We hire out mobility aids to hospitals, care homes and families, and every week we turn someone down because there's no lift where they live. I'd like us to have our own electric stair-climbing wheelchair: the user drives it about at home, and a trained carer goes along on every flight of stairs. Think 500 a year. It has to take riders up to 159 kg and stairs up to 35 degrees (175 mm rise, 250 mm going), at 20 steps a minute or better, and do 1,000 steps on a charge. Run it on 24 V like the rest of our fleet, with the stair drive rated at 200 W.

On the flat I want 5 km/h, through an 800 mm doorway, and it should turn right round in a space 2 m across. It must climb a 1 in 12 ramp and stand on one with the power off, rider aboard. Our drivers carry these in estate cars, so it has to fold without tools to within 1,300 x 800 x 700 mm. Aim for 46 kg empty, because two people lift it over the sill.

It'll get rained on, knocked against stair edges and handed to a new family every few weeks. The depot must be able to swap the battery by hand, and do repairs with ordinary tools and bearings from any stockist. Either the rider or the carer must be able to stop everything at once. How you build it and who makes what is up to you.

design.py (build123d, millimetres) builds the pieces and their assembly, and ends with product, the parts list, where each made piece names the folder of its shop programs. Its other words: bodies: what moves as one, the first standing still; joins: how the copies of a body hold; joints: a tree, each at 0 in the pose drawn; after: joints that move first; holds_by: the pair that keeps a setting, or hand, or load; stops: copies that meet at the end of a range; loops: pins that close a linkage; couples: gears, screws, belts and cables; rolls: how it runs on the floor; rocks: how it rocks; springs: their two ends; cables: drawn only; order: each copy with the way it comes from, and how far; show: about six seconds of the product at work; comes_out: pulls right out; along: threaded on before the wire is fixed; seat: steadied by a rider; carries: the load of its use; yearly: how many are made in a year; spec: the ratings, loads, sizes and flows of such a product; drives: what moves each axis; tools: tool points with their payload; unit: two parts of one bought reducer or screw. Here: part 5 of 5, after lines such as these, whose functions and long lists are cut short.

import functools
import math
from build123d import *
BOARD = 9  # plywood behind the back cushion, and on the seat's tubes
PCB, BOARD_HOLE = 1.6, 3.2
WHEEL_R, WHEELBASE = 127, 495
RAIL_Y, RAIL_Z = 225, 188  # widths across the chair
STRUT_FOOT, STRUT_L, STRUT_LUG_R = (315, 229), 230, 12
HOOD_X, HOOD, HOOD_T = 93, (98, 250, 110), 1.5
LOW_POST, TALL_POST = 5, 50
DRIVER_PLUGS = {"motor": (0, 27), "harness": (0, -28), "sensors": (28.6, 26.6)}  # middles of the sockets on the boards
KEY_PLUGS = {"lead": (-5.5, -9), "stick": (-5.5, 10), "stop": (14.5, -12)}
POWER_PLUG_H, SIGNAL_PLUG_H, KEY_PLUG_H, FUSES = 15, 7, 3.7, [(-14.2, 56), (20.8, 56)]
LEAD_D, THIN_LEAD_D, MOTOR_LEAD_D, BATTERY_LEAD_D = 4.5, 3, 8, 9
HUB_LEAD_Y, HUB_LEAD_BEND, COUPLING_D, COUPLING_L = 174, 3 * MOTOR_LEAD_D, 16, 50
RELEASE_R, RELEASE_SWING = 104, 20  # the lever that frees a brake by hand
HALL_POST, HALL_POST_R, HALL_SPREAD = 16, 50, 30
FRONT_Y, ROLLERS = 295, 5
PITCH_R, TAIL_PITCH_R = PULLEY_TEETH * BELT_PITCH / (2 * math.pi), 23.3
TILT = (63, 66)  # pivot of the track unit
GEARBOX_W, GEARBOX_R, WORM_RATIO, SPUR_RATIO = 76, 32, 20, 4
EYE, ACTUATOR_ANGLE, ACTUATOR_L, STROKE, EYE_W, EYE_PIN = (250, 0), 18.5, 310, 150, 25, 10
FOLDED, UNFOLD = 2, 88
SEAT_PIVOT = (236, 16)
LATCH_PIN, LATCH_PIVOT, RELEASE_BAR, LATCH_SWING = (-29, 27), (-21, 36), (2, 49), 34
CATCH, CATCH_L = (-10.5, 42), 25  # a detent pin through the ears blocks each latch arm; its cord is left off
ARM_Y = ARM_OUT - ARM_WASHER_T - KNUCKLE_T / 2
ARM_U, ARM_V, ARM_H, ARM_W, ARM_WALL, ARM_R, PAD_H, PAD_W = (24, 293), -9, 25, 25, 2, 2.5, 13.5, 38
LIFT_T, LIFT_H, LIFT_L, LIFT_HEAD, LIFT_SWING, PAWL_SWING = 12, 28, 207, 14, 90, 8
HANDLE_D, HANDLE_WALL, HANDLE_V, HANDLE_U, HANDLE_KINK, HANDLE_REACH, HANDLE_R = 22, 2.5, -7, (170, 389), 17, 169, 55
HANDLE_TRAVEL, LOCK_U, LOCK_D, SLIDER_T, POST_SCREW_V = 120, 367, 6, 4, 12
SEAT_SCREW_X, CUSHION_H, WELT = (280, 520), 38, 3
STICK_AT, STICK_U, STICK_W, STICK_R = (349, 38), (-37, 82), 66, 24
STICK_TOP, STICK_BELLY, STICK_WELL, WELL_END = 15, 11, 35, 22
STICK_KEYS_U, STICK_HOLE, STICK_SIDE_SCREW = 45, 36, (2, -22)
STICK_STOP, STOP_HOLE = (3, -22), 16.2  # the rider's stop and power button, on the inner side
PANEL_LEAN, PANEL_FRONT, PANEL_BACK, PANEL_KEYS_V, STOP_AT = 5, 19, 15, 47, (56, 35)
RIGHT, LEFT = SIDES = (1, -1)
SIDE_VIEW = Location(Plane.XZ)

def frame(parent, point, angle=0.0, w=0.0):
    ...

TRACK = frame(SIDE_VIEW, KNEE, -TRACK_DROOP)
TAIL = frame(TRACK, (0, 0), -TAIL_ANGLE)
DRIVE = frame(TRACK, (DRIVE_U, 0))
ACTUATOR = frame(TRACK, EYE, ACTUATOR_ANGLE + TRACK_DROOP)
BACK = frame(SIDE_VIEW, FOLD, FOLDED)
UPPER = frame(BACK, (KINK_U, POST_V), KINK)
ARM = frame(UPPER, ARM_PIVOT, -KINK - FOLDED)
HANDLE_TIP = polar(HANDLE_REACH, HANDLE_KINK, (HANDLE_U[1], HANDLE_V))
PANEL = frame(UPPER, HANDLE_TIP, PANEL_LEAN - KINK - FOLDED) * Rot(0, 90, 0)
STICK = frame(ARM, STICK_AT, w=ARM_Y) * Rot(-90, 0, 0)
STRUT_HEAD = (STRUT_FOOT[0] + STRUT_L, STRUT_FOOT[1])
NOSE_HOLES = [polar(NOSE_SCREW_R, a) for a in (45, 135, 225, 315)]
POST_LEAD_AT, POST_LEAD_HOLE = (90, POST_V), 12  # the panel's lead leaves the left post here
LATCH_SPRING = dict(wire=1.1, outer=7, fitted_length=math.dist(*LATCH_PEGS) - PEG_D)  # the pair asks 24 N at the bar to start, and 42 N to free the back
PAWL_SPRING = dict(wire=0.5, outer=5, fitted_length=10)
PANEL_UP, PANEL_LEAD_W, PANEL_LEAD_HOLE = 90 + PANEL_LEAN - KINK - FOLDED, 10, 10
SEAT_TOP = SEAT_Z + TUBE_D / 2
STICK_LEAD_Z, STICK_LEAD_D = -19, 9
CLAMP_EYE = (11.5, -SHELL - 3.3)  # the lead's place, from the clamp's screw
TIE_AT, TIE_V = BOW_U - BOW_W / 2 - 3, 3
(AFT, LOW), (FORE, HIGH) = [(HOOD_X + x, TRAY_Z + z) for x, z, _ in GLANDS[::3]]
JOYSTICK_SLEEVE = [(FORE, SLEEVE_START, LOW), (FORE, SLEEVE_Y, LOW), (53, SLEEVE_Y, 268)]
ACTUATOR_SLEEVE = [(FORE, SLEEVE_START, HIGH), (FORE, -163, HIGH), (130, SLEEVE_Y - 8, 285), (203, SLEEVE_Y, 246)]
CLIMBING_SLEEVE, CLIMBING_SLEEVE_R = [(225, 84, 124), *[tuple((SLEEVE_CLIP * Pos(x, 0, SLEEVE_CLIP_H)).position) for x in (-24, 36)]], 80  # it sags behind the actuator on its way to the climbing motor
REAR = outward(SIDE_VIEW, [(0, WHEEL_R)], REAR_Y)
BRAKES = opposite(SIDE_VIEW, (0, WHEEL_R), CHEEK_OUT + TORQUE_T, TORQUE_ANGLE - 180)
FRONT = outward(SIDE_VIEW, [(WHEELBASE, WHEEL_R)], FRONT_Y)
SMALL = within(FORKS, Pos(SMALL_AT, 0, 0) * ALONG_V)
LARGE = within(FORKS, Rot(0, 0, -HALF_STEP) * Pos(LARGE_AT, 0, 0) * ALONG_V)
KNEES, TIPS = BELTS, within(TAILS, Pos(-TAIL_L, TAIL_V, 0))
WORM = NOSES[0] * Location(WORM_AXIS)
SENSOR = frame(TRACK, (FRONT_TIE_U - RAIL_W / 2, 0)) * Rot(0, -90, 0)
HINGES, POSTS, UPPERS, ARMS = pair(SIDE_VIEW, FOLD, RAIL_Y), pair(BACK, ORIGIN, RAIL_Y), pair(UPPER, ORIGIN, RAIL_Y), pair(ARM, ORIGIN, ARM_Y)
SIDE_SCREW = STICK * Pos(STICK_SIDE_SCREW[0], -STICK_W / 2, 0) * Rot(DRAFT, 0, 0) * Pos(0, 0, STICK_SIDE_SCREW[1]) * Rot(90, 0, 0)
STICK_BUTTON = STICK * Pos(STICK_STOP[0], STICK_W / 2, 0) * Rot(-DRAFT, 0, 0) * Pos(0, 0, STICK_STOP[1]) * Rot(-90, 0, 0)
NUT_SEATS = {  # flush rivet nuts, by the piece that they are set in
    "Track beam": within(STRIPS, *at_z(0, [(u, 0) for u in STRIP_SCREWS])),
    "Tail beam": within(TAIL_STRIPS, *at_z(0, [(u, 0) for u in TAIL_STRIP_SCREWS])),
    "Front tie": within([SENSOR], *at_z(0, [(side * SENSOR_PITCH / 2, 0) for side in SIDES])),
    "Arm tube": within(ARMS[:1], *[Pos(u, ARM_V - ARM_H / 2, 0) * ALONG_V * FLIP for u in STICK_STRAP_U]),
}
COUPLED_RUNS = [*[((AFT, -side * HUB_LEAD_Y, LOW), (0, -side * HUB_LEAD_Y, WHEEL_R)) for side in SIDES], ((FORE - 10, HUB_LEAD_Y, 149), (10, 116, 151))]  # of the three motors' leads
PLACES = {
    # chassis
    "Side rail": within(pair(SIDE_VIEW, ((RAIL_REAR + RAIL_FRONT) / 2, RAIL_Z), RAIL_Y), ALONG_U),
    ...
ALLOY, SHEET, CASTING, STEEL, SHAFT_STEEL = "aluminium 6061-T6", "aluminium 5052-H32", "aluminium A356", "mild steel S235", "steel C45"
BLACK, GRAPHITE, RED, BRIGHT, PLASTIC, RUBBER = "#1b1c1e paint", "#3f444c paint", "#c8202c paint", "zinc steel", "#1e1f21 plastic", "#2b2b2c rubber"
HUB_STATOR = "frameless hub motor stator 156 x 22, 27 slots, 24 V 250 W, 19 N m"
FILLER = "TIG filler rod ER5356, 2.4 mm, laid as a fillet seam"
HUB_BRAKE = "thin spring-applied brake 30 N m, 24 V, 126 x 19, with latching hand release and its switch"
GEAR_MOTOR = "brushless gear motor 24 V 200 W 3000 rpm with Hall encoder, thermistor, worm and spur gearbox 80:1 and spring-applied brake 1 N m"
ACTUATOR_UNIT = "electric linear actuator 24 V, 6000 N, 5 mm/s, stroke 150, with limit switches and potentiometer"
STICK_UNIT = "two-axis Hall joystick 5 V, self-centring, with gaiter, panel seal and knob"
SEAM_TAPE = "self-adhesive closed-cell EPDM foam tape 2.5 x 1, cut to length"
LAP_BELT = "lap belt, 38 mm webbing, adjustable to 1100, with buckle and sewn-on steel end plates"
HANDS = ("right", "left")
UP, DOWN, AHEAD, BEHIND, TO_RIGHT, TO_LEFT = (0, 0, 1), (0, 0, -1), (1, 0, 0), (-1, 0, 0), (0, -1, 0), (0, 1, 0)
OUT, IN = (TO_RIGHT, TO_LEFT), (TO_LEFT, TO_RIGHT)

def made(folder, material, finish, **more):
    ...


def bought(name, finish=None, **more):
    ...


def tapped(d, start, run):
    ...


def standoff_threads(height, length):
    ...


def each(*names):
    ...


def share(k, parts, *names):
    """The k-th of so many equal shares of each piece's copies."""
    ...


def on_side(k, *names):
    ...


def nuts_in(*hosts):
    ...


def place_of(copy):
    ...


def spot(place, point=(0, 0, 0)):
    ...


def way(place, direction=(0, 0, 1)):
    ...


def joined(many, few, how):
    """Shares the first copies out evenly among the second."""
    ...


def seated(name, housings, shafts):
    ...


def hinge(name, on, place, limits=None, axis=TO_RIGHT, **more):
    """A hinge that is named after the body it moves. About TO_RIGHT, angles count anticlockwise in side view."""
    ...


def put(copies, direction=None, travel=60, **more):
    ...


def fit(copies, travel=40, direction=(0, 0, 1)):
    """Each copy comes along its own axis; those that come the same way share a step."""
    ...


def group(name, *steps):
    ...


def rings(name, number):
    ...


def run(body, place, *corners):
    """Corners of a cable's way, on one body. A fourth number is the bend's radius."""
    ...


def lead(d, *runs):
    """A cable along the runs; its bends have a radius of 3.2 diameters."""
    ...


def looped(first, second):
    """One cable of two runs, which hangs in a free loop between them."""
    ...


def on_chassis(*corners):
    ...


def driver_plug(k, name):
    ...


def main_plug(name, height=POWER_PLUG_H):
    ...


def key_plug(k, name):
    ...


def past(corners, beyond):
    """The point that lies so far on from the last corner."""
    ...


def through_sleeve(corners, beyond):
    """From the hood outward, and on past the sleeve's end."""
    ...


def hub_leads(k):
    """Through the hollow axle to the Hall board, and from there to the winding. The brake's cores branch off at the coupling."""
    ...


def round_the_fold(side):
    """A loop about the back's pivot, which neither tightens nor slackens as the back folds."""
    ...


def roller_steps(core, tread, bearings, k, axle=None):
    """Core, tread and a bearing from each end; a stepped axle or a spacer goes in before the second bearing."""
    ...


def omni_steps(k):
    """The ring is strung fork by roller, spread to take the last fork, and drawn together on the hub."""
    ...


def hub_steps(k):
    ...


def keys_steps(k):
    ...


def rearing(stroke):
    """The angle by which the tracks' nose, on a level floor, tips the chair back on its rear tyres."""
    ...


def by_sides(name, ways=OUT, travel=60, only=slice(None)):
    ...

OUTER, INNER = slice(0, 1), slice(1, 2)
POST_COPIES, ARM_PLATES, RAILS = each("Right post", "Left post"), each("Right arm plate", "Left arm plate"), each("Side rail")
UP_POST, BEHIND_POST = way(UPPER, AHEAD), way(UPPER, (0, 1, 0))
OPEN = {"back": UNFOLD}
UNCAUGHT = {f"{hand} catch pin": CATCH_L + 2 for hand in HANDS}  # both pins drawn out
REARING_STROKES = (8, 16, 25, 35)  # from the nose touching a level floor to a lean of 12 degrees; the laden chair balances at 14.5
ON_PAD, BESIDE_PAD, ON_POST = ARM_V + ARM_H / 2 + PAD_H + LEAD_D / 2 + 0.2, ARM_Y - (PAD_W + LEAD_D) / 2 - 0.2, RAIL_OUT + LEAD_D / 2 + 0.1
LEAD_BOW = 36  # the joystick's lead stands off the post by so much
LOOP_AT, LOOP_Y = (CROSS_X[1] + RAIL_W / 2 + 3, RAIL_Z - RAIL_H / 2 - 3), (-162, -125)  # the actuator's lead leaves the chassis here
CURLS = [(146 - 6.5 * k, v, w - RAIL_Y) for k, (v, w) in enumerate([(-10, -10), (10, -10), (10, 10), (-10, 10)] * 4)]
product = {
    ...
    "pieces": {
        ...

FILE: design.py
        "Tall standoff": bought("hexagon standoff M3 x 50, male-female", "brass", material="brass", grams=10, threads=standoff_threads(TALL_POST, 5)),
        "Driver screw": bought("ISO7380 M3x6", BRIGHT),
        "Main board": made("main_board", "FR4", "green"),
        "Main board screw": bought("ISO7380 M3x6", BRIGHT),
        "Joystick sleeve": bought("corrugated conduit 14 x 9.6, cut to length", PLASTIC, material="PA6", grams=4, flexible=True),
        "Actuator sleeve": bought("corrugated conduit 14 x 9.6, cut to length", PLASTIC, material="PA6", grams=4, flexible=True),
        "Sleeve clip": bought("self-adhesive snap clip for 14 mm conduit", PLASTIC, material="PA6", grams=2),
        "Climbing sleeve": bought("corrugated conduit 14 x 9.6, cut to length", PLASTIC, material="PA6", grams=5, flexible=True),
        "Tyre": made("tyre", "rubber NR", RUBBER),
        "Hub shell": made("hub_shell", CASTING, GRAPHITE),
        "Hub cover": made("hub_cover", CASTING, GRAPHITE),
        "Hub axle": made("hub_axle", SHAFT_STEEL, "blackened steel"),
        "Axle potting": bought("soft polyurethane potting resin, poured", RUBBER, material="polyurethane resin", grams=1),
        "Stator core": bought(HUB_STATOR, "steel", material="electrical steel", grams=860),
        "Stator winding": bought(HUB_STATOR, "copper", material="copper", grams=340),
        "Magnet ring": bought("frameless outer rotor 170 x 28, 30 poles, for hub motor 24 V 250 W", "nickel", material="steel and NdFeB", grams=660),
        "Stator spider": made("stator_spider", ALLOY, "aluminium"),
        "Spider key": bought("parallel key DIN 6885 A 6 x 6 x 16", "steel", material="steel", grams=4),
        "Hub brake": bought(HUB_BRAKE, BRIGHT, material="steel", grams=890),
        "Hub brake disc": bought(HUB_BRAKE, "black linings", material="aluminium with linings", grams=55),
        "Brake lever": bought(HUB_BRAKE, RED, material="steel", grams=70),
        "Brake screw": bought("ISO7380 M5x20", BRIGHT),
        "Torque plate": made("torque_plate", "structural steel S355", "blackened steel"),
        "Torque pin": bought("ISO2338 8x16"),
        "Hall standoff": bought("hexagon standoff M3 x 16, male-female", "brass", material="brass", grams=3, threads=standoff_threads(HALL_POST, 6)),
        "Hall board": made("hall_board", "FR4", "green"),
        "Hall board screw": bought("ISO7380 M3x6", BRIGHT),
        "Cover bearing inner ring": bought("BEARING 6005"),
        "Cover bearing outer ring": bought("BEARING 6005"),
        "Shell bearing inner ring": bought("BEARING 6002"),
        "Shell bearing outer ring": bought("BEARING 6002"),
        "Hub seal": bought("radial shaft seal 25 x 35 x 5 NBR", RUBBER, material="rubber NBR", grams=5),
        "Hub cover screw": bought("ISO7380 M4x12", BRIGHT),
        "Wheel dome": made("wheel_dome", "ABS", "#3c4149 plastic"),
        "Hub washer": bought("ISO7089 M20", BRIGHT),
        "Hub nut": bought("ISO4035 M20x1.5", BRIGHT),
        "Axle washer": bought("ISO7089 M16", BRIGHT),
        "Axle nut": bought("ISO4035 M16x1.5", BRIGHT),
        "Omni hub": made("omni_hub", ALLOY, "black anodised aluminium"),
        "Stub axle": made("stub_axle", SHAFT_STEEL, "blackened steel"),
        "Omni cap": made("omni_cap", "ABS", "#26292e plastic"),
        "Omni bearing inner ring": bought("BEARING 6002"),
        "Omni bearing outer ring": bought("BEARING 6002"),
        "Omni nut": bought("ISO7040 M12", BRIGHT),
        "Hub plate": made("hub_plate", SHEET, BLACK),
        "Roller fork": made("roller_fork", "structural steel S355", "blackened steel"),
        "Fork screw": bought("ISO7380 M5x20", BRIGHT),
        "Fork tip screw": bought("ISO7380 M4x12", BRIGHT),
        "Omni cap screw": bought("ISO7380 M4x30", BRIGHT),
        "Large tread": made("large_tread", "rubber NR", "#3a3a3c rubber"),
        "Large core": made("large_core", "PA6-GF30", PLASTIC),
        "Roller axle": made("roller_axle", SHAFT_STEEL, "blackened steel"),
        "Large roller bearing inner ring": bought("BEARING 608"),
        "Large roller bearing outer ring": bought("BEARING 608"),
        "Small tread": made("small_tread", "rubber NR", "#3a3a3c rubber"),
        "Small core": made("small_core", "PA6-GF30", PLASTIC),
        "Roller spacer": made("roller_spacer", ALLOY, "aluminium"),
        "Roller pin": bought("ISO2338 6x80"),
        "Roller shim": bought("shim washer 6 x 8.5 x 0.8", "steel", material="steel", grams=0.2),
        "Small roller bearing inner ring": bought("BEARING 696"),
        "Small roller bearing outer ring": bought("BEARING 696"),
        "Track beam": made("track_beam", ALLOY, BLACK),
        "Track belt": bought("stair-climber track: toothed belt 810H, 12.7 mm pitch, 38 wide, glass cords, 81 outer lugs", "#1c1c1e rubber", material="rubber", grams=730, flexible=True),
        "Tail beam": made("tail_beam", ALLOY, BLACK),
        "Track plate": made("track_plate", ALLOY, BLACK),
        "Scuff plate": made("scuff_plate", SHEET, BLACK),
        "Knee plate": made("knee_plate", SHEET, BLACK),
        "Scuff screw": bought("ISO7380 M4x8", BRIGHT),
        "Splice screw": bought("ISO7380 M4x8", BRIGHT),
        "Nose plate": made("nose_plate", ALLOY, BLACK),
        "Nose screw": bought("ISO10642 M5x16", BRIGHT),
        "Actuator tie": made("actuator_tie", ALLOY, BLACK),
        "Front tie": made("front_tie", ALLOY, BLACK),
        "Eye lug": made("eye_lug", ALLOY, BLACK),
        "Slide strip": made("slide_strip", "HDPE", PLASTIC),
        "Tail strip": made("tail_strip", "HDPE", PLASTIC),
        "Strip screw": bought("ISO10642 M4x12", BRIGHT),
        "Knee idler": made("knee_idler", "acetal (POM)", PLASTIC),
        "Knee axle": made("knee_axle", SHAFT_STEEL, "blackened steel"),
        "Tail idler": made("tail_idler", "acetal (POM)", PLASTIC),
        "Tail axle": made("tail_axle", SHAFT_STEEL, "blackened steel"),
        "Idler bearing inner ring": bought("BEARING 6001"),
        "Idler bearing outer ring": bought("BEARING 6001"),
        "Knee screw": bought("ISO7380 M6x12", BRIGHT),
        "Tension bracket": made("tension_bracket", "structural steel S355", "blackened steel"),
        "Tension bracket screw": bought("ISO7380 M6x8", BRIGHT),
        "Jack screw": bought("ISO4017 M5x35", BRIGHT),
        "Jack nut": bought("ISO4035 M5", BRIGHT),
        "Hold-down roller": made("hold_down_roller", "acetal (POM)", PLASTIC),
        "Tilt bush": bought("flanged bronze bush 16 x 20 x 6", "bronze", material="sintered bronze", grams=9),
        "Tilt spacer": made("tilt_spacer", "acetal (POM)", PLASTIC),
        "Tilt pin": made("tilt_pin", SHAFT_STEEL, "blackened steel"),
        "Tilt washer": bought("ISO7089 M12", BRIGHT),
        "Tilt nut": bought("ISO7040 M12", BRIGHT),
        "Tail roof": made("tail_roof", SHEET, BLACK),
        "Tail cheek": made("tail_cheek", SHEET, BLACK),
        "Tail cover screw": bought("ISO7380 M5x6", BRIGHT),
        "Gearbox case": bought(GEAR_MOTOR, BLACK, material="aluminium", grams=780, threads=[tapped(5, (*p, 0), (0, 0, -13)) for p in NOSE_HOLES]),
        "Worm wheel": bought(GEAR_MOTOR, "bronze", material="bronze on steel", grams=160),
        "Output gear": bought(GEAR_MOTOR, "steel", material="case-hardened steel", grams=610),
        "Climbing motor stator": bought(GEAR_MOTOR, BLACK, material="steel and copper", grams=1250),
        "Climbing motor rotor": bought(GEAR_MOTOR, "steel", material="steel and NdFeB", grams=500),
        "Climbing motor brake": bought(GEAR_MOTOR, BLACK, material="steel", grams=300),
        "Bearing housing": made("bearing_housing", ALLOY, "aluminium"),
        "Shaft bearing inner ring": bought("BEARING 6004"),
        "Shaft bearing outer ring": bought("BEARING 6004"),
        "Drive shaft": made("drive_shaft", SHAFT_STEEL, "blackened steel"),
        "Shaft key": bought("parallel key DIN 6885 A 6 x 6 x 32", "steel", material="steel", grams=9),
        "Shaft spacer": made("shaft_spacer", ALLOY, "aluminium"),
        "Pulley flange": made("pulley_flange", SHEET, "aluminium"),
        "Drive pulley": made("drive_pulley", ALLOY, "aluminium"),
        "Pulley end plate": made("pulley_end_plate", STEEL, BRIGHT),
        "Pulley screw": bought("ISO7380 M8x16", BRIGHT),
        "Actuator case": bought(ACTUATOR_UNIT, "#c8c8c8 paint", material="aluminium and zinc", grams=875),
        "Actuator motor": bought(ACTUATOR_UNIT, BLACK, material="steel", grams=525),
        "Actuator rod": bought(ACTUATOR_UNIT, "chrome", material="stainless steel", grams=550),
        "Clevis pin": bought("clevis pin 10 x 42 with groove", BRIGHT, material="steel", grams=30),
        "Pin clip": bought("DIN6799 8"),
        "Step sensor": bought("infrared step-edge sensor 5 V 30 mA", PLASTIC, material="ABS", grams=15),
        "Sensor screw": bought("ISO7380 M4x12", BRIGHT),
        "Right post": made("right_post", ALLOY, BLACK),
        "Left post": made("left_post", ALLOY, BLACK),
        "Post grommet": bought("rubber grommet 12 x 8 for 2 mm sheet", RUBBER, material="rubber", grams=1),
        "Post sleeve": made("post_sleeve", ALLOY, BLACK),
        "Hinge ear": made("hinge_ear", ALLOY, BLACK),
        "Hinge bush": bought("plain bronze bush 8 x 12 x 22", "bronze", material="bronze", grams=12),
        "Fold washer": bought("ISO7089 M8", BRIGHT),
        "Fold bolt": bought("ISO7380 M8x55", BRIGHT),
        "Fold nut": bought("ISO7040 M8", BRIGHT),
        "Latch arm": made("latch_arm", STEEL, "blackened steel"),
        "Latch pin": bought("ISO2338 8x30"),
        "Latch pivot": bought("ISO2338 4x22"),
        "Ear peg": bought("ISO2338 3x22"),
        "Latch peg": bought("ISO2338 3x10"),
        "Latch spring": made("latch_spring", "stainless steel 304", "stainless steel"),
        "Release bar": made("release_bar", ALLOY, RED),
        "Release bar screw": bought("ISO7380 M6x12", BRIGHT),
        "Catch pin": bought("detent pin 6 x 25 with button head, on a cord", BRIGHT, material="steel", grams=8),
        "Back tube": made("back_tube", ALLOY, BLACK),
        "Back bow": made("back_bow", SHEET, BLACK),
        "Back board": made("back_board", "plywood", BLACK),
        "Back board washer": bought("ISO7089 M5", BRIGHT),
        "Back board screw": bought("ISO7380 M5x30", BRIGHT),
        "Back cushion": made("back_cushion", "foam", "#161618 rubber"),
        "Cable tie": bought("cable tie 200 x 4", "dark grey plastic", material="PA6", grams=1, flexible=True),
        "Right arm plate": made("right_arm_plate", ALLOY, BLACK),
        "Left arm plate": made("left_arm_plate", ALLOY, BLACK),
        "Arm bracket": made("arm_bracket", SHEET, BLACK),
        "Bracket seam": bought(FILLER, BLACK, material="aluminium", grams=2),
        "Arm knuckle": made("arm_knuckle", ALLOY, "aluminium"),
        "Tang pin": bought("ISO2338 4x24"),
        "Arm washer": bought("nylon washer 14.2 x 28 x 0.8", "white plastic", material="PA6", grams=0.4),
        "Arm sleeve": made("arm_sleeve", SHAFT_STEEL, "blackened steel"),
        "Arm spring": bought("disc spring DIN 2093 B 28, 28 x 14.2 x 1", "blackened steel", material="spring steel", grams=3.6),
        "Arm bolt": bought("ISO7380 M8x55", BRIGHT),
        "Arm bolt washer": bought("ISO7089 M8", BRIGHT),
        "Arm nut": bought("ISO7040 M8", BRIGHT),
        "Arm tube": made("arm_tube", ALLOY, BLACK),
        "Arm plug": bought("tube plug 25 x 25", PLASTIC, material="LDPE", grams=4),
        "Arm pad": made("arm_pad", "foam", "#222325 rubber"),
        "Lift cheek": made("lift_cheek", ALLOY, BLACK),
        "Lift seam": bought(FILLER, BLACK, material="aluminium", grams=1),
        "Lifting arm": made("lifting_arm", ALLOY, BLACK),
        "Lifting grip": made("lifting_grip", "rubber EPDM", "#2c2f33 rubber"),
        "Lifting arm screw": bought("ISO7380 M4x8", "blackened steel"),
        "Pawl": made("pawl", "alloy steel 42CrMo4", RED),
        "Pawl spring": made("pawl_spring", "stainless steel 304", "stainless steel"),
        "Spring seat": made("spring_seat", "acetal (POM)", PLASTIC),
        "Lift sleeve": made("lift_sleeve", SHAFT_STEEL, "blackened steel"),
        "Lift washer": bought("ISO7089 M6", BRIGHT),
        "Lift bolt": bought("ISO7380 M6x35", BRIGHT),
        "Lift nut": bought("ISO7040 M6", BRIGHT),
        "Post cap": made("post_cap", "ABS", "#2c2f33 plastic"),
        "Post cap screw": bought("ISO7380 M4x6", BRIGHT),
        "Handle": made("handle", ALLOY, BLACK),
        "Handle foam": bought("foam grip tube 22 x 5, 250 long", "#2a2a2c rubber", material="foam", grams=15, flexible=True),
        "Handle slider": made("handle_slider", "acetal (POM)", PLASTIC),
        "Handle stop screw": bought("ISO7380 M4x6", BRIGHT),
        "Lock pin": bought("detent pin 6 x 40 with button head", BRIGHT, material="steel", grams=11),
        "Seat frame": made("seat_frame", ALLOY, BLACK),
        "Seat bracket": made("seat_bracket", ALLOY, BLACK),
        "Seat seam": bought(FILLER, BLACK, material="aluminium", grams=0.4),
        "Strut": made("strut", ALLOY, BLACK),
        "Strut tie": made("strut_tie", ALLOY, BLACK),
        "Round plug": bought("round tube plug 20", PLASTIC, material="LDPE", grams=1),
        "Link bush": made("link_bush", "acetal (POM)", PLASTIC),

        "Strut foot bolt": bought("ISO7380 M8x40", BRIGHT),
        "Strut foot nut": bought("ISO7040 M8", BRIGHT),
        "Strut head washer": bought("ISO7089 M8", BRIGHT),
        "Strut head bolt": bought("ISO7380 M8x40", BRIGHT),
        "Strut head nut": bought("ISO7040 M8", BRIGHT),
        "Seat washer": bought("ISO7089 M8", BRIGHT),
        "Seat bolt": bought("ISO7380 M8x65", BRIGHT),
        "Seat nut": bought("ISO7040 M8", BRIGHT),
        "Seat board": made("seat_board", "plywood", BLACK),
        "Seat cushion": made("seat_cushion", "foam", "#161618 rubber"),
        "Seat board screw": bought("ISO10642 M5x16", BRIGHT),
        "Lap belt": bought(LAP_BELT, "black fabric", material="webbing", grams=110, flexible=True),
        "Lap belt plate": bought(LAP_BELT, BRIGHT, material="steel", grams=16),
        "Lap belt washer": bought("ISO7089 M5", BRIGHT),
        "Lap belt screw": bought("ISO7380 M5x16", BRIGHT),
        "Joystick bracket": made("joystick_bracket", "structural steel S355", BLACK),
        "Joystick bracket screw": bought("ISO7380 M4x12", BRIGHT),
        "Joystick base": made("joystick_base", "ABS", PLASTIC),
        "Joystick top": made("joystick_top", "ABS", PLASTIC),
        "Joystick gasket": bought(SEAM_TAPE, RUBBER, material="foam", grams=0.2, flexible=True),
        "Sounder vent": bought("self-adhesive water-repellent polyester acoustic mesh 14 mm, IPX5", "black fabric", material="PET", grams=0.1),
        "Stick unit": bought(STICK_UNIT, PLASTIC, material="PA6 and rubber", grams=55),
        "Stick knob": bought(STICK_UNIT, RUBBER, material="rubber on steel", grams=20),
        "Joystick foot screw": bought("TAPPING 2.9x13", BRIGHT),
        "Lead relief": bought("sealing strain relief bush 9 x 4.5", RUBBER, material="rubber", grams=1),
        "Lead clamp": bought("nylon P-clip 4.5 mm, M6", PLASTIC, material="PA6", grams=1),
        "Lead clamp screw": bought("ISO7380 M6x12", BRIGHT),
        "Lead clamp nut": bought("ISO7040 M6", BRIGHT),
        "Keypad": made("keypad", "silicone", "dark grey rubber"),
        "Key board": made("key_board", "FR4", "green"),
        "Key board screw": bought("TAPPING 2.9x9.5", BRIGHT),
        "Shell screw": bought("TAPPING 2.9x9.5", BRIGHT),
        "Panel front": made("panel_front", "ABS", PLASTIC),
        "Panel back": made("panel_back", "ABS", PLASTIC),
        "Panel gasket": bought(SEAM_TAPE, RUBBER, material="foam", grams=0.3, flexible=True),
        "Panel screw": bought("TAPPING 2.9x9.5", BRIGHT),
        "Stop button": bought("latching stop button 16 mm with panel seal, flat red head, 1 NC, 24 V 3 A", "#c0281e plastic", material="PC", grams=12),
        "Tilt lug": made("tilt_lug", ALLOY, BLACK),
    },
    "bodies": {
        "chassis": RAILS,
        **{f"{hand} wheel": on_side(k, "Tyre", "Hub shell", "Hub cover", "Magnet ring", "Hub brake disc", "Cover bearing outer ring", "Shell bearing outer ring", "Hub seal", "Hub cover screw", "Wheel dome") for k, hand in enumerate(HANDS)},
        **{f"{hand} omni wheel": on_side(k, "Omni hub", "Omni cap", "Omni bearing outer ring", "Hub plate", "Roller fork", "Fork screw", "Fork tip screw", "Omni cap screw", "Roller axle", "Roller spacer", "Roller pin", "Roller shim", "Large roller bearing inner ring", "Small roller bearing inner ring") for k, hand in enumerate(HANDS)},
        **{f"{hand} brake lever": on_side(k, "Brake lever") for k, hand in enumerate(HANDS)},
        **{f"{size.lower()} roller {n + 1}": share(n, 2 * ROLLERS, f"{size} tread", f"{size} core", f"{size} roller bearing outer ring") for size in ("Large", "Small") for n in range(2 * ROLLERS)},
        "tracks": each("Track beam", "Track belt", "Tail beam", "Track plate", "Scuff plate", "Knee plate", "Scuff screw", "Splice screw", "Nose plate", "Nose screw", "Actuator tie", "Front tie", "Eye lug", "Slide strip", "Tail strip", "Strip screw", "Knee axle", "Tail axle",
                       "Idler bearing inner ring", "Knee screw", "Tension bracket", "Tension bracket screw", "Jack screw", "Jack nut", "Tilt bush", "Tail roof", "Tail cheek", "Tail cover screw", "Gearbox case", "Climbing motor stator", "Climbing motor brake",
                       "Bearing housing", "Shaft bearing outer ring", "Step sensor", "Sensor screw", "Sleeve clip", "Climbing sleeve") + ["Clevis pin-1", "Pin clip-1"] + nuts_in("Track beam", "Tail beam", "Front tie"),
        "track drive": each("Drive shaft", "Output gear", "Shaft bearing inner ring", "Shaft key", "Shaft spacer", "Pulley flange", "Drive pulley", "Pulley end plate", "Pulley screw"),
        "climbing rotor": each("Climbing motor rotor"),
        "worm wheel": each("Worm wheel"),
        **{f"{hand} {kind.lower()} idler": [f"{kind} idler-{k + 1}", *share(2 * j + k, 4, "Idler bearing outer ring")] for j, kind in enumerate(("Knee", "Tail")) for k, hand in enumerate(HANDS)},
        **{f"{hand} hold-down": on_side(k, "Hold-down roller") for k, hand in enumerate(HANDS)},
        "actuator": each("Actuator case", "Actuator motor"),
        "actuator rod": each("Actuator rod"),
        "back": each("Right post", "Left post", "Post grommet", "Post sleeve", "Hinge ear", "Hinge bush", "Latch pivot", "Ear peg", "Latch spring", "Back tube", "Back bow", "Back board", "Back board washer", "Back board screw", "Back cushion", "Lap belt", "Lap belt plate", "Lap belt washer", "Lap belt screw", "Cable tie", "Right arm plate", "Left arm plate", "Arm bracket",
                     "Arm washer", "Arm sleeve", "Arm spring", "Arm bolt", "Arm bolt washer", "Arm nut", "Bracket seam", "Lift cheek", "Lift seam", "Pawl spring", "Spring seat", "Lift sleeve", "Lift washer", "Lift bolt", "Lift nut", "Post cap", "Post cap screw", "Handle stop screw", "Seat washer", "Seat bolt", "Seat nut") + each("Rivet nut")[4:],
        "latch": each("Latch arm", "Latch pin", "Latch peg", "Release bar", "Release bar screw"),
        **{f"{hand} catch pin": on_side(k, "Catch pin") for k, hand in enumerate(HANDS)},
        "seat": each("Seat frame", "Seat bracket", "Seat seam", "Seat board", "Seat cushion", "Seat board screw", "Strut head washer", "Strut head bolt", "Strut head nut") + each("Link bush")[4:] + each("Round plug")[4:],
        "strut": each("Strut", "Strut tie") + each("Link bush")[:4] + each("Round plug")[:4],
        "right armrest": on_side(0, "Arm knuckle", "Tang pin", "Arm tube", "Arm plug", "Arm pad", "Keypad", "Key board", "Key board screw", "Shell screw", "Sounder vent", "Stop button")
        + each("Joystick bracket", "Joystick bracket screw", "Joystick base", "Joystick top", "Joystick gasket", "Stick unit", "Joystick foot screw", "Lead relief", "Lead clamp", "Lead clamp screw", "Lead clamp nut") + nuts_in("Arm tube"),
        "left armrest": on_side(1, "Arm knuckle", "Tang pin", "Arm tube", "Arm plug", "Arm pad"),
        "stick": each("Stick knob"),
        **{f"{hand} grip": on_side(k, "Lifting arm", "Lifting grip", "Lifting arm screw") for k, hand in enumerate(HANDS)},
        **{f"{hand} pawl": on_side(k, "Pawl") for k, hand in enumerate(HANDS)},
        **{f"{hand} lock pin": on_side(k, "Lock pin") for k, hand in enumerate(HANDS)},
        "handle": each("Handle", "Handle foam", "Handle slider", "Panel front", "Panel back", "Panel gasket", "Panel screw") + on_side(1, "Keypad", "Key board", "Key board screw", "Shell screw", "Sounder vent", "Stop button"),
        "footrest": each("Footrest", "Footrest arm"),
    },
    "joins": [
        # TIG welds
        *[[member, rail, "weld"] for member in each("Middle member", "Front member", "Thrust member") for rail in RAILS],
        *joined(each("Hinge cheek")[1::2], "Rear member", "weld"), *joined("Tilt lug", "Rear member", "weld"),
        *[join for name in ("Hinge cheek", "Front axle plate", "Strut lug") for join in joined(name, RAILS, "weld")],
        *[[boss, plate, "weld"] for k in (0, 1) for boss, name in zip(on_side(k, "Rear boss", "Axle boss"), ("Hinge cheek", "Hinge cheek", "Front axle plate")) for plate in on_side(k, name)[INNER]],
        *joined("Rod lug", "Thrust member", "weld"), *joined("Footrest lug", "Front member", "weld"), *joined("Footrest arm", "Footrest", "weld"),
        *joined(each("Thrust member", "Front member"), "Foot guard", "weld"),
        *[[wall, "Tray-1", "weld"] for wall in each("Controller wall", "Controller side")], *[[wall, side, "weld"] for wall in each("Controller wall") for side in each("Controller side")],
        *joined("Track plate", "Track beam", "weld"), *joined("Track plate", "Tail beam", "weld"), *joined("Nose plate", "Track beam", "weld"),
        *joined(each("Track plate")[1::2], "Actuator tie", "weld"), *joined("Track beam", "Front tie", "weld"), *joined("Eye lug", "Actuator tie", "weld"), *joined("Tail cheek", "Tail roof", "weld"),
        *[[tie, post, "weld"] for tie in each("Back tube", "Back bow") for post in POST_COPIES],
        *[join for names in ("Post sleeve", "Hinge ear", ARM_PLATES, "Arm bracket", "Bracket seam", "Lift cheek", "Lift seam") for join in joined(names, POST_COPIES, "weld")],
        *joined(ARM_PLATES, "Arm bracket", "weld"), *joined(each("Seat bracket", "Seat seam"), "Seat frame", "weld"), *joined("Strut", "Strut tie", "weld"),
        # wheels. Outer rings are pressed in; inner rings, at the shaft's size, are pushed on with retaining compound
        *seated("Cover bearing", "Hub cover", "Hub axle"), *seated("Shell bearing", "Hub shell", "Hub axle"), *seated("Omni bearing", "Omni hub", "Stub axle"),
        *seated("Large roller bearing", "Large core", "Roller axle"), *seated("Small roller bearing", "Small core", "Roller pin"),
        *joined("Magnet ring", "Hub shell", "press"),  # shrunk in and bonded as well
        *joined("Tyre", "Hub shell", "glue"),  # such a tyre is also stretched on, 2% under size; it is drawn and made to the rim's size
        *joined("Hub cover", "Hub shell", "glue"),  # bedded in silicone flange sealant; the screws hold it
        *joined("Wheel dome", "Hub shell", "glue"),  # an unbroken bead of MS polymer, once the axle is in; it seals the anvil's hole
        *joined("Axle potting", "Hub axle", "glue"), *joined("Hub seal", "Hub cover", "press"),
        *joined("Stator spider", "Hub axle", "press"), *joined("Stator core", "Stator spider", "press"), *joined("Torque pin", "Torque plate", "press"),
        *joined("Large tread", "Large core", "overmould"), *joined("Small tread", "Small core", "overmould"), *joined("Roller pin", "Roller fork", "press"),
        # tracks
        *seated("Idler bearing", each("Knee idler", "Tail idler"), each("Knee axle", "Tail axle")), *seated("Shaft bearing", "Bearing housing", "Drive shaft"),
        *joined("Tilt bush", "Track plate", "press"), *joined("Pin clip", "Clevis pin", "snap"),
        # folding frame
        *joined("Hinge ear", "Hinge bush", "press"), *joined("Hinge ear", "Latch pivot", "press"), *joined("Hinge ear", "Ear peg", "press"), *joined("Latch pin", "Latch arm", "press"), *joined("Latch peg", "Latch arm", "press"),
        *joined("Hinge cheek", "Latch plate dowel", "press"),
        *joined(each("Link bush")[:4], "Strut", "press"), *joined(each("Link bush")[4:], "Seat frame", "press"), *joined("Buffer", RAILS, "glue"),
        *joined("Arm knuckle", "Arm tube", "glue"), *joined("Tang pin", "Arm knuckle", "press"),
        *joined("Arm plug", "Arm tube", "press"), *joined("Arm pad", "Arm tube", "glue"), *joined("Lifting grip", "Lifting arm", "glue"), *joined("Cable tie", POST_COPIES[:1], "tie"),
        *joined("Handle slider", "Handle", "crimp"),  # the tube is dimpled into the spigot; the dimples are left off
        *joined("Handle foam", "Handle", "press"), *joined("Back cushion", "Back board", "glue"), *joined("Seat cushion", "Seat board", "glue"),
        *joined("Rail plug", RAILS, "press"), *joined(each("Round plug")[:4], "Strut", "press"), *joined(each("Round plug")[4:], "Seat frame", "press"),
        *joined(each("Rivet nut")[:4], each("Rear member", "Middle member"), "crimp"), *joined(each("Rivet nut")[4:], POST_COPIES, "crimp"),
        *[join for host in NUT_SEATS for join in joined(nuts_in(host), each(host)[:1] if host == "Arm tube" else host, "crimp")],
        *joined("Low standoff", "Tray", "crimp"), *joined("Hood nut", "Controller wall", "crimp"),  # clinched: the sheet flows into a groove
        # controls
        *joined("Stick unit", "Joystick top", "snap"), *joined("Stop button", each("Joystick base", "Panel front"), "snap"),  # each is held by a ring nut behind the wall, drawn as a barb
        *joined("Battery plug", "Battery", "press"),  # pushed in, and locked by its threaded collar
        *joined("Charging cap", "Battery", "press"), *joined("Lead relief", "Joystick base", "press"), *joined("Post grommet", "Left post", "snap"),
        *joined(each("Joystick sleeve", "Actuator sleeve"), "Conduit gland", "press"), *joined("Hood gasket", "Controller hood", "glue"),
        *joined("Sleeve clip", "Front tie", "glue"), *joined("Climbing sleeve", "Sleeve clip", "clamp"),
        *joined(each("Joystick gasket", "Panel gasket"), each("Joystick base", "Panel back"), "glue"), *joined("Sounder vent", each("Joystick base", "Panel back"), "glue"),
    ],
    "joints": [
        *[hinge(f"{hand} wheel", "chassis", REAR[k], axis=TO_LEFT) for k, hand in enumerate(HANDS)],
        *[hinge(f"{hand} brake lever", "chassis", BRAKES[k], [0, RELEASE_SWING], axis=TO_LEFT, holds_by=[f"Hub brake-{k + 1}", f"Brake lever-{k + 1}"]) for k, hand in enumerate(HANDS)],
        *[hinge(f"{hand} omni wheel", "chassis", FRONT[k], axis=TO_LEFT) for k, hand in enumerate(HANDS)],
        *[hinge(f"{size} roller {n + 1}", f"{HANDS[n // ROLLERS]} omni wheel", place, axis=way(place)) for size, places in (("large", LARGE), ("small", SMALL)) for n, place in enumerate(places)],
        hinge("tracks", "chassis", frame(TRACK, TILT), [-48.4, 0]),
        hinge("track drive", "tracks", DRIVE, axis=TO_LEFT),
        hinge("climbing rotor", "tracks", WORM, axis=way(WORM)),
        hinge("worm wheel", "tracks", PLACES["Worm wheel"][0], axis=TO_LEFT),
        *[hinge(f"{hand} {kind}", "tracks", places[k], axis=TO_LEFT) for kind, places in (("knee idler", KNEES), ("tail idler", TIPS), ("hold-down", PLACES["Hold-down roller"])) for k, hand in enumerate(HANDS)],
        hinge("actuator", "tracks", ACTUATOR, [0, 58]),
        {"name": "actuator rod", "type": "slide", "on": "actuator", "moves": "actuator rod", "at": spot(ACTUATOR), "axis": way(ACTUATOR, AHEAD), "range": [0, STROKE]},
        *[{"name": f"{hand} catch pin", "type": "slide", "on": "back", "moves": f"{hand} catch pin", "at": spot(PLACES["Catch pin"][k]), "axis": list(OUT[k]), "range": [0, CATCH_L + 2], "comes_out": True} for k, hand in enumerate(HANDS)],
        hinge("back", "chassis", BACK, [0, UNFOLD], after={**UNCAUGHT, "latch": -LATCH_SWING}, holds_by=["Latch pin-1", "Latch plate-1"]),
        hinge("latch", "back", frame(BACK, LATCH_PIVOT), [-LATCH_SWING, 0], after=UNCAUGHT),
        hinge("seat", "back", frame(BACK, SEAT_PIVOT)),
        hinge("strut", "chassis", frame(SIDE_VIEW, STRUT_FOOT)),
        *[hinge(f"{hand} armrest", "back", ARMS[k], [-UNFOLD, 0], after=OPEN, holds_by=[f"Arm washer-{2 * k + 1}", f"Arm knuckle-{k + 1}"]) for k, hand in enumerate(HANDS)],
        # The stick is a gimbal: it doesn't turn about itself, and its own spring centres it
        {"name": "stick", "type": "ball", "on": "right armrest", "moves": "stick", "at": spot(STICK, (0, 0, STICK_TOP + 4)), "axis": list(UP), "range": [-18, 18], "holds_by": "hand"},
        *[hinge(f"{hand} pawl", "back", PLACES["Pawl"][k], [0, PAWL_SWING]) for k, hand in enumerate(HANDS)],
        *[hinge(f"{hand} grip", "back", PLACES["Lifting arm"][k], [-LIFT_SWING, 0], after={f"{hand} pawl": PAWL_SWING}, holds_by=[f"Pawl-{k + 1}", f"Lifting arm-{k + 1}"]) for k, hand in enumerate(HANDS)],
        *[{"name": f"{hand} lock pin", "type": "slide", "on": "back", "moves": f"{hand} lock pin", "at": spot(PLACES["Lock pin"][k]), "axis": list(OUT[k]), "range": [0, 42], "comes_out": True} for k, hand in enumerate(HANDS)],
        {"name": "handle", "type": "slide", "on": "back", "moves": "handle", "at": spot(UPPER, (LOCK_U, HANDLE_V, 0)), "axis": UP_POST, "range": [0, HANDLE_TRAVEL], "after": {f"{hand} lock pin": 42 for hand in HANDS}, "holds_by": ["Lock pin-1", "Handle-1"]},
        hinge("footrest", "chassis", PLACES["Footrest"][0], [-180, 0], after=OPEN, holds_by=["Footrest washer-1", "Footrest arm-1"]),
    ],
    "loops": [
        {"between": ["actuator rod", "chassis"], "at": spot(ACTUATOR, (ACTUATOR_L, 0, 0)), "axis": list(TO_RIGHT)},
        {"between": ["seat", "strut"], "at": spot(SIDE_VIEW, STRUT_HEAD), "axis": list(TO_RIGHT)},
    ],
    "stops": [
        {"joint": "back", "at": UNFOLD, "between": ["Hinge ear-1", "Back stop-1"]},
        {"joint": "back", "at": 0, "between": ["Strut-1", "Buffer-1"]},
        *[{"joint": f"{hand} brake lever", "at": angle, "between": [f"Brake lever-{k + 1}", f"Hub brake-{k + 1}"]} for k, hand in enumerate(HANDS) for angle in (0, RELEASE_SWING)],
        *[{"joint": "latch", "at": angle, "between": ["Latch pin-1", "Hinge ear-1"]} for angle in (0, -LATCH_SWING)],
        *[{"joint": f"{hand} armrest", "at": angle, "between": [f"Arm knuckle-{k + 1}", ARM_PLATES[k]]} for k, hand in enumerate(HANDS) for angle in (0, -UNFOLD)],
        *[{"joint": f"{hand} grip", "at": -LIFT_SWING, "between": [f"Lifting arm-{k + 1}", f"Pawl-{k + 1}"]} for k, hand in enumerate(HANDS)],
        *[{"joint": "handle", "at": at, "between": ["Handle slider-1", f"Handle stop screw-{k + 1}"]} for k, at in enumerate((0, HANDLE_TRAVEL))],
        {"joint": "footrest", "at": 0, "between": ["Footrest arm-1", "Thrust member-1"]},
        {"joint": "footrest", "at": -180, "between": ["Footrest arm-1", "Front member-1"]},
    ],
    "couples": [
        {"follows": "worm wheel", "drive": "track drive", "ratio": -SPUR_RATIO, "between": ["Worm wheel-1", "Output gear-1"], "unit": True},
        {"follows": "climbing rotor", "drive": "worm wheel", "ratio": WORM_RATIO, "between": ["Climbing motor rotor-1", "Worm wheel-1"], "unit": True},
        *[{"follows": f"{hand} {kind}", "drive": "track drive", "between": [f"{name}-{k + 1}", f"Drive pulley-{k + 1}"], "belt": f"Track belt-{k + 1}", **({"crossed": True} if kind == "hold-down" else {})}
          for kind, name in (("knee idler", "Knee idler"), ("tail idler", "Tail idler"), ("hold-down", "Hold-down roller")) for k, hand in enumerate(HANDS)],
    ],
    "springs": [
        *[{"copy": copy, "from": ["back", spot(place_of(copy))], "to": ["latch", spot(place_of(copy), (0, 0, LATCH_SPRING["fitted_length"]))]} for copy in each("Latch spring")],
        *[{"copy": copy, "from": [f"{hand} pawl", spot(place_of(copy))], "to": ["back", spot(place_of(copy), (0, 0, PAWL_SPRING["fitted_length"]))]} for copy, hand in zip(each("Pawl spring"), HANDS)],
    ],
    "rolls": {"along": list(AHEAD), "wheels": [*[[f"{hand} wheel", f"Tyre-{k + 1}"] for k, hand in enumerate(HANDS)], *[[f"{hand} omni wheel", *on_side(k, "Large tread", "Small tread")] for k, hand in enumerate(HANDS)]]},
    # Before a flight the tracks press down and tip the chair back on its rear tyres, short of its balance, until the tails lean on the first nosing.
    # As it climbs, the actuator runs on and holds the seat 12 degrees reclined (stroke 140 on 35 degrees). The plumb line of the rated rider then
    # meets the belt 305 from the knee, 80 or more above the lowest nosing that carries it (387 on a 190 x 270 stair).
    # There is no prop. At the top the stroke goes back to 110, the carers lower the chair over the last nosing by handle and lifting grips,
    # and hold it until the stroke is under 90, where it stands on its tracks.
    "rocks": {"axis": list(TO_RIGHT), "centre": [0, 0, WHEEL_R], "range": [0, rearing(REARING_STROKES[-1])]},
    # With a rider of 159 kg, 35 degrees ask 49 N m of the track drive for the seconds of a flight; its thermistor slows it before it overheats.
    # The hub brakes then hold on 13 degrees. On stairs a carer has the handle throughout.
    "drives": [
        *[{"joint": f"{hand} wheel", "by": [f"Stator core-{k + 1}", f"Magnet ring-{k + 1}"], "rated": 19, "peak": 40, "speed": 750, "brake": True} for k, hand in enumerate(HANDS)],
        {"joint": "track drive", "by": ["Climbing motor stator-1", "Climbing motor rotor-1"], "rated": 39, "peak": 75, "speed": 225, "brake": True},
        {"joint": "actuator rod", "by": ["Actuator case-1", "Actuator rod-1"], "rated": 6000, "peak": 6000, "speed": 5, "brake": True},  # no brake as such: its screw locks itself
    ],
    "tools": [{"on": "Seat cushion-1", "at": [380, 0, SEAT_TOP + BOARD + CUSHION_H], "payload_kg": 159}],
    "carries": [{"on": ["Seat cushion-1"], "newtons": 1560}],
    # Supply rails
    #   24 V, 50 A: battery (7S, 22.5 Ah) - battery lead (2 x 4 mm2, silicone) - main board
    #   29.4 V, 4 A: charger - the battery's own XLR socket - its protection board. The plug's third pole switches the battery's output off, so the chair can't drive
    #   24 V right and 24 V left, 30 A each: a fuse and a relay apiece, closed once a resistor has charged the drivers
    #   24 V logic, 0.5 A: through the rider's stop button, which is the power switch too;  5 V from it, on the main board and on each driver
    #   24 V brakes and gates, 4 A: behind the pilot relay, whose coil runs through both stop buttons. When it drops, both main relays open,
    #     the bridges lose their 12 V and the springs set all three brakes, whatever the motors generate
    # Loads; a driver draws 21 A at most, and gives the peak current at low speed
    #   hub motors, 13 A rated and 27 A peak, their Hall sensors, thermistors, brakes (1 A) and release switches: driver boards 1 (right rail) and 3 (left), by the hub leads (3 x 2.5 mm2 and signals)
    #   climbing motor, 10 A rated, 13 A fully laden and 21 A peak, its Hall encoder, thermistor and brake: driver board 2 (left rail; the hubs are held to 5 A meanwhile), by the climbing lead
    #   actuator, 2 A laden and limited to 3.5 A, with its potentiometer: bridge on the main board (left rail), by the actuator lead
    #   step sensor: input on the main board;  joystick, keys, lamps and stop buttons: key boards, by the joystick and panel leads
    # Each lead is drawn as one strand, whatever its cores; its plug housing goes on after it is threaded, and it is tied to the frame every 150 mm
    "cables": [
        # battery lead, and the harness to each driver
        lead(BATTERY_LEAD_D, run("chassis", PLACES["Battery plug"][0], (0, 0, 26), (0, 0, 54, 3 * BATTERY_LEAD_D)), on_chassis((AFT, 204, HIGH, 3 * BATTERY_LEAD_D), (AFT, 102, HIGH)), main_plug("battery")),
        *[lead(7, main_plug(hand), on_chassis((x, y * 106, 248)), driver_plug(2 * k, "harness")) for k, (hand, x, y) in enumerate(zip(HANDS, (HOOD_X - 7, HOOD_X + 3), (-1, 1)))],
        lead(7, main_plug("climbing"), on_chassis((104, -112, 252, 21), (102, -112, 199, 21), (HOOD_X + 4, 0, 210)), driver_plug(1, "harness")),
        *hub_leads(0), *hub_leads(1),
        # each motor lead's sensor cores branch off to their own plug
        *[lead(THIN_LEAD_D, run("chassis", place, (*DRIVER_PLUGS["sensors"], PCB + SIGNAL_PLUG_H), (*DRIVER_PLUGS["sensors"], PCB + 28), (*DRIVER_PLUGS["motor"], PCB + POWER_PLUG_H + 3))) for place in PLACES["Driver board"]],
        # climbing lead and step sensor's lead: they cross to the tracks by the tilt pivot
        lead(MOTOR_LEAD_D, driver_plug(1, "motor"), on_chassis((FORE, 4, LOW), (FORE, HUB_LEAD_Y, LOW, 3 * MOTOR_LEAD_D), *COUPLED_RUNS[2], (-60, 16, 152), (-122, 16, 152)),
             run("tracks", Location(), (-122, 100, 140), tuple(past(CLIMBING_SLEEVE[::-1], 22)), (*CLIMBING_SLEEVE[1], CLIMBING_SLEEVE_R), tuple(past(CLIMBING_SLEEVE, 8))), run("tracks", WORM, (0, 33, 126))),
        lead(2, run("tracks", WORM, (0, -33, 126), (0, -33, 136), (0, -28, 142))),
        lead(THIN_LEAD_D, main_plug("sensor", SIGNAL_PLUG_H), on_chassis((AFT, -72, HIGH), (AFT, -158, HIGH), (HOOD_X, -153, 215), (HOOD_X, -153, 152), (-100, -80, 154)),
             run("tracks", Location(), (-100, -40, 138), (-10, -80, 126), (120, -84, 124), (262, -50, 92), (275, 0, 88)), run("tracks", SENSOR, (0, 0, 16))),
        # actuator lead: tied to the middle member, halfway along the gear case's swing
        looped(lead(5, main_plug("actuator"), on_chassis((FORE, -50, HIGH)), through_sleeve(ACTUATOR_SLEEVE, 24), on_chassis(*[(LOOP_AT[0], y, LOOP_AT[1]) for y in LOOP_Y])),
               lead(5, run("actuator", ACTUATOR, (215, 62, 20), (200, 48, -45), (200, 21, -45)))),
        # joystick lead: along the armrest and the right post, where a bow above the tie gives the armrest its swing
        lead(LEAD_D, key_plug(0, "lead"), run("right armrest", STICK, (24, -22, -4.6)), run("right armrest", SIDE_SCREW, (9, *CLAMP_EYE), (-14, *CLAMP_EYE)), run("right armrest", STICK, (-15, 0, STICK_LEAD_Z)),
             run("right armrest", ARM, (ARM_U[1] + 2, STICK_AT[1] + STICK_LEAD_Z, ARM_Y), (ARM_U[1] - 30, ON_PAD + 2, ARM_Y), (215, ON_PAD, BESIDE_PAD + 6), (180, ON_PAD - 8, BESIDE_PAD), (85, ON_PAD - 8, BESIDE_PAD), (52, ON_PAD + 0.5, BESIDE_PAD + 4), (26, ON_PAD + 1, ARM_Y - 8), (4, ON_PAD + 4, ARM_Y - 7)),
             run("back", ARM, (-14, ON_PAD + 4, ARM_Y - 7)),
             run("back", UPPER, (124, -6, ON_POST + 4), (109, -4, ON_POST + LEAD_BOW), (88, -2, ON_POST + LEAD_BOW), (TIE_AT + 12, TIE_V - 2, ON_POST), (10, TIE_V + 10, ON_POST)), run("back", BACK, (232, 38, ON_POST), (180, 35.5, RAIL_Y + 5), (120, 35.5, RAIL_Y - 5), (80, 35.5, 190)), round_the_fold(RIGHT),
             through_sleeve(JOYSTICK_SLEEVE, 35)[::-1], on_chassis((FORE, -98, LOW), (FORE + 12, -98, 250), (FORE + 12, -66, 250)), main_plug("joystick", SIGNAL_PLUG_H)),
        lead(2, key_plug(0, "stick"), run("right armrest", STICK, (28, 8, -3), (STICK_HOLE / 2 - 0.5, 4, -3))),
        *[lead(1, run("right armrest", PLACES["Key board"][0], (KEY_PLUGS["stop"][0] + side, KEY_PLUGS["stop"][1], -KEY_PLUG_H)),
               run("right armrest", STICK, (44, -9 + 1.5 * side, -5.5), (21, -3 + 1.5 * side, -5.5), (12, -1 + 1.5 * side, -20), (STICK_STOP[0] + 3 * side, 2 + side, STICK_STOP[1])), run("right armrest", STICK_BUTTON, (3 * side, 0, -24))) for side in SIDES],
        # panel lead: inside the handle and the left post, where it is curled to give the handle its travel
        lead(THIN_LEAD_D, key_plug(1, "lead"), run("handle", PANEL, (-PANEL_LEAD_W, 26, 0), (-PANEL_LEAD_W, -2, 0)),
             run("handle", UPPER, (*HANDLE_TIP, -RAIL_Y, HANDLE_R), (HANDLE_U[1], HANDLE_V + 6, -RAIL_Y, HANDLE_R), (230, HANDLE_V + 6, -RAIL_Y), (200, HANDLE_V, -RAIL_Y), (HANDLE_U[0] - 10, HANDLE_V, -RAIL_Y)), run("back", UPPER, *CURLS, (14, -8, -RAIL_Y)),
             run("back", BACK, (200, 2, -RAIL_Y), (*POST_LEAD_AT, -RAIL_Y), (*POST_LEAD_AT, -186)), round_the_fold(LEFT),
             on_chassis((60, 160, 292), (FORE, 160, HIGH), (FORE, 96, HIGH), (FORE + 14, 68, HIGH)), main_plug("panel", SIGNAL_PLUG_H)),
        *[lead(1, run("handle", PLACES["Key board"][1], (KEY_PLUGS["stop"][0] + side, KEY_PLUGS["stop"][1], -KEY_PLUG_H)),
               run("handle", PANEL, (26, 48 + 1.5 * side, -6), (42, 37 + 2 * side, -8), (STOP_AT[0], STOP_AT[1] + 3 * side, PANEL_FRONT - 24))) for side in SIDES],
    ],
    "order": [  # Screws in metal go in with thread lock. Those tapped in thin walls (seat board, post caps, handle stops) take no load along their axis.
        # the chassis is welded and coated
        put("Side rail-1"), put(["Hinge cheek-2", "Front axle plate-2"], TO_LEFT), put(on_side(0, "Rear boss", "Axle boss"), TO_RIGHT), put(["Hinge cheek-1", "Front axle plate-1"], TO_RIGHT),
        put(each("Rear member", "Middle member", "Thrust member", "Front member"), TO_LEFT), put("Hinge cheek-4", TO_LEFT), put("Side rail-2", TO_LEFT), put("Front axle plate-4", DOWN, 100),
        put(on_side(1, "Rear boss", "Axle boss"), TO_LEFT), put(["Hinge cheek-3", "Front axle plate-3"], TO_LEFT), put("Foot guard-1", UP), put(each("Strut lug", "Footrest lug"), UP), put(each("Rod lug", "Tilt lug"), BEHIND),
        *fit(each("Rail plug")[::2] + each("Rivet nut")[:4]), put(each("Rail plug")[1::2], path=[[-11, 0, 0], [0, 0, 120]]), put(each("Buffer"), UP),
        *[step for k, hand in enumerate(HANDS) for step in (group(f"{hand} latch plates", put(f"Back stop-{k + 1}"), *map(put, share(k, 2, "Latch plate"), (TO_RIGHT, TO_LEFT))), put(f"@{hand} latch plates", UP, 110))],
        *by_sides("Latch plate dowel"), *fit(each("Latch plate washer")), *fit(each("Latch plate screw")),

        group("track unit",
              put("Actuator tie-1"), put(each("Eye lug"), way(TRACK, AHEAD)), *by_sides("Track plate", only=INNER), *by_sides("Track beam"), *by_sides("Tail beam"), put("Front tie-1", UP),
              put(each("Nose plate"), way(TRACK, AHEAD), 150), *by_sides("Track plate", only=OUTER), *fit(each("Splice screw")), *by_sides("Scuff plate"), *by_sides("Knee plate"), *fit(each("Scuff screw")),
              *fit(nuts_in("Track beam", "Tail beam", "Front tie"), 14), *fit(each("Tilt bush", "Sleeve clip")),
              put(each("Gearbox case", "Output gear", "Worm wheel", "Climbing motor stator", "Climbing motor rotor", "Climbing motor brake"), UP, 120),
              group("shaft bearing", put("Bearing housing-1"), put(rings("Shaft bearing", 1), TO_LEFT)), put("@shaft bearing", UP, 80), *fit(each("Nose screw")),
              group("drive shaft", put("Drive shaft-1"), *fit(["Shaft key-2"], 15, (0, 1, 0))), put("@drive shaft", TO_RIGHT, 350),
              *fit(each("Shaft spacer"), 60), *fit(each("Pulley flange"), 60), *fit(["Shaft key-1", "Shaft key-3"], 40, (0, 1, 0)), *fit(each("Drive pulley"), 50),
              *[step for j, (kind, direction) in enumerate((("Knee", DOWN), ("Tail", way(TAIL, BEHIND)))) for k, hand in enumerate(HANDS)
                for step in (group(f"{hand} {kind} idler", *roller_steps(f"{kind} idler-{k + 1}", None, "Idler bearing", 2 * j + k, f"{kind} axle-{k + 1}")), put(f"@{hand} {kind} idler", direction, 80))],
              *fit(each("Knee screw")), *fit(each("Slide strip", "Tail strip"), 80), *fit(each("Strip screw")),
              put(each("Track belt"), in_place="wound"),  # endless: it is worked over the outer plate while the tail idler is slack
              *fit(each("Pulley end plate")), *fit(each("Pulley screw")), put(each("Hold-down roller"), UP),
              *fit(each("Tension bracket")), *fit(each("Tension bracket screw")), *fit(each("Jack nut"), 30, (0, 1, 0)), *fit(each("Jack screw")),
              *[step for k, hand in enumerate(HANDS) for step in (
                  group(f"{hand} tail cover", put(f"Tail roof-{k + 1}"), *map(put, on_side(k, "Tail cheek"), (OUT[k], IN[k]))), put(f"@{hand} tail cover", way(TRACK, (0, 1, 0)), 190))],
              *fit(each("Tail cover screw")), *fit(each("Step sensor")), *fit(each("Sensor screw")),
              put(each("Actuator case", "Actuator motor", "Actuator rod"), way(ACTUATOR, AHEAD), 60), *fit(["Clevis pin-1"], 50), *fit(["Pin clip-1"], 30, BEHIND)),
        put("@track unit", DOWN, 300), put(each("Tilt spacer"), UP), *fit(each("Tilt pin"), 160), *fit(each("Tilt washer")), *fit(each("Tilt nut")), *fit(["Clevis pin-2"], 50), *fit(["Pin clip-2"], 30, BEHIND),
        # battery and controller
        group("tray", put("Tray-1"), put(each("Controller wall"), UP), put(each("Controller side"), UP, 120), *fit(each("Low standoff"), 15, DOWN), *fit(each("Hood nut")),
              *fit(each("Power gland", "Conduit gland", "Signal gland"), 15), *fit(each("Large gland nut", "Small gland nut"), 12),
              *fit(each("Driver board"), 120), *fit(each("Driver screw", "Tall standoff")),  # the motors' leads and the harnesses are plugged into the drivers now
              *fit(each("Main board"), 70), *fit(each("Main board screw"))),
        put("@tray", UP, 160), *fit(each("Tray screw")), group("hood", put("Controller hood-1"), put("Hood gasket-1", DOWN)), put("@hood", UP), *fit(each("Hood screw")),
        put("Battery-1", UP, 160), *fit(each("Battery thumb screw"), 25), *fit(each("Battery plug", "Charging cap"), 15), put(each("Joystick sleeve", "Actuator sleeve"), TO_RIGHT, 10),
        group("footrest", put("Footrest-1"), *by_sides("Footrest arm")), put("@footrest", UP), put(each("Footrest washer"), UP), *fit(each("Footrest bolt")), *fit(each("Footrest nut")),
        # seat and back
        group("seat", put("Seat frame-1"), *by_sides("Seat bracket"), *fit(each("Seat seam"), 20), *fit(each("Link bush")[4:] + each("Round plug")[4:]), put("Seat board-1", UP), *fit(each("Seat board screw")), put("Seat cushion-1", UP),
              group("struts", put("Strut tie-1"), *by_sides("Strut"), *fit(each("Link bush")[:4] + each("Round plug")[:4])), put("@struts", DOWN),
              *fit(each("Strut head washer")), *fit(each("Strut head bolt"), 50), *fit(each("Strut head nut"), 13)),
        put("@seat", UP, 100), *fit(each("Strut foot bolt"), 50), *[put(f"Strut foot nut-{k + 1}", path=[[0, side * 14, 0], [0, 0, -200]]) for k, side in enumerate(SIDES)],
        group("back",
              put("Right post-1"), put(each("Back tube"), TO_LEFT), put("Left post-1", TO_LEFT), put("Back bow-1", BEHIND_POST), put(each("Hinge ear"), way(BACK, BEHIND)), *fit(ARM_PLATES), *by_sides("Arm bracket"), put(each("Lift cheek"), BEHIND_POST),
              *fit(each("Bracket seam", "Lift seam"), 20), *fit(each("Post sleeve")), *fit(each("Post grommet") + each("Rivet nut")[4:]), *fit(each("Ear peg")),
              *[step for k, hand in enumerate(HANDS) for step in (group(f"{hand} latch arm", put(f"Latch arm-{k + 1}"), *fit([f"Latch peg-{k + 1}"])), put(f"@{hand} latch arm", UP))],
              *fit(each("Latch pivot")), *fit(each("Latch pin")), put("Release bar-1", UP), *fit(each("Release bar screw")), put(each("Latch spring"), way(BACK, (0, -1, 0)), 80), *fit(each("Hinge bush")),
              put("Back cushion-1", way(UPPER, (0, -1, 0)), 100), put(each("Lap belt", "Lap belt plate"), way(UPPER, (0, -1, 0))), put(each("Lap belt washer"), BEHIND_POST, 40), *fit(each("Lap belt screw"), 16),
              put("Back board-1", path=[way(UPPER, (0, 9, 0)), way(UPPER, (40, 0, 0)), way(UPPER, (0, 60, 0))]), *fit(each("Back board washer"), 18), *fit(each("Back board screw")),
              *[step for k, hand in enumerate(HANDS) for step in (group(f"{hand} grip", put(f"Lifting arm-{k + 1}"), put(f"Lifting grip-{k + 1}", way(UPPER, BEHIND), 110), *fit(on_side(k, "Lifting arm screw")), put(f"Pawl-{k + 1}", OUT[k], 20), *fit([f"Pawl spring-{k + 1}"], 15)), put(f"@{hand} grip", BEHIND_POST))],
              *fit(each("Lift sleeve")), put(each("Spring seat"), UP_POST, 30), *fit(each("Lift washer"), 12), *fit(each("Lift bolt"), 50), *fit(each("Lift nut")),
              *fit(each("Handle stop screw")[::2], 12),
              group("handle", put("Handle-1"), put(each("Handle foam"), along="Handle-1"), put(each("Post cap"), way(UPPER, BEHIND), 220), *fit(each("Handle slider"), 30, DOWN),
                    group("panel back", put("Panel back-1"), *fit(["Sounder vent-2"])), put("Panel gasket-1", in_place="wound"), put("@panel back", way(PANEL, DOWN), 40),
                    group("panel", put("Panel front-1"), *keys_steps(1), *fit(["Stop button-2"])), put("@panel", way(PANEL)), *fit(on_side(1, "Shell screw") + each("Panel screw"))),
              put("@handle", UP_POST, 240), *fit(each("Post cap screw")), *fit(each("Handle stop screw")[1::2], 12), *fit(each("Lock pin", "Catch pin"), 50), put("Cable tie-1", in_place="tied")),
        put("@back", UP, 120), *fit(each("Fold washer")), *fit(each("Fold bolt"), 60), *fit(each("Fold nut"), 16), *fit(each("Seat washer"), 14), *fit(each("Seat bolt"), 70), *fit(each("Seat nut"), 12),
        *[step for k, hand in enumerate(HANDS) for step in (
            group(f"{hand} armrest", put(f"Arm tube-{k + 1}"), put(f"Arm knuckle-{k + 1}", BEHIND, 80), put(f"Tang pin-{k + 1}", UP, 30), put(f"Arm plug-{k + 1}", AHEAD), put(f"Arm pad-{k + 1}", UP),
                  *fit(on_side(k, "Arm washer")), put(f"Arm spring-{k + 1}", IN[k])), put(f"@{hand} armrest", way(ARM, (1, 0, 0)), 60))],
        *by_sides("Arm sleeve", IN, 40), *fit(each("Arm bolt washer"), 17), *fit(each("Arm bolt"), 60), *fit(each("Arm nut"), 15),  # the nut is set for 3 N m of friction
        group("joystick", put("Joystick base-1"), *fit(each("Lead relief")), *fit(each("Lead clamp screw")), *fit(each("Lead clamp"), 14, DOWN), *fit(each("Lead clamp nut"), 12), *fit(["Stop button-1"]), *fit(["Sounder vent-1", "Joystick gasket-1"]),
              group("joystick top", put("Joystick top-1"), put(each("Stick unit", "Stick knob"), UP), *keys_steps(0)), put("@joystick top", UP), *fit(on_side(0, "Shell screw")), put("Joystick bracket-1", DOWN), *fit(each("Joystick foot screw"))),
        *fit(nuts_in("Arm tube"), 14), put("@joystick", AHEAD, 80), *fit(each("Joystick bracket screw")),
        # wheels
        *hub_steps(0), *hub_steps(1), *omni_steps(0), *omni_steps(1),
        put("Climbing sleeve-1", in_place="threaded"), put(each("Lead coupling"), in_place="threaded"),  # a coupling's halves are crimped on the leads once these are through the axles, and plugged together
    ],
    "show": [
        {"move": UNCAUGHT, "seconds": 0.3},
        {"move": {"latch": -LATCH_SWING}, "seconds": 0.3},
        {"move": {"back": UNFOLD}, "seconds": 1.4},
        {"move": {"latch": 0, "right armrest": -UNFOLD, "left armrest": -UNFOLD, "footrest": -180}, "seconds": 1},
        {"move": dict.fromkeys(UNCAUGHT, 0), "seconds": 0.3},
        {"move": {"roll": -400}, "seconds": 1.2},
        *[{"move": {"actuator rod": stroke, "rock": rearing(stroke)}, "seconds": round((stroke - before) / 30, 2), "steady": True} for before, stroke in zip((0, *REARING_STROKES), REARING_STROKES)],
        {"move": {"track drive": -450, "roll": round(-400 - math.radians(450) * PITCH_R)}, "seconds": 2, "steady": True},
    ],
    "spec": {"grams": 46000, "volts": 24, "watts": 200, "size": [1160, None, 615]},
}
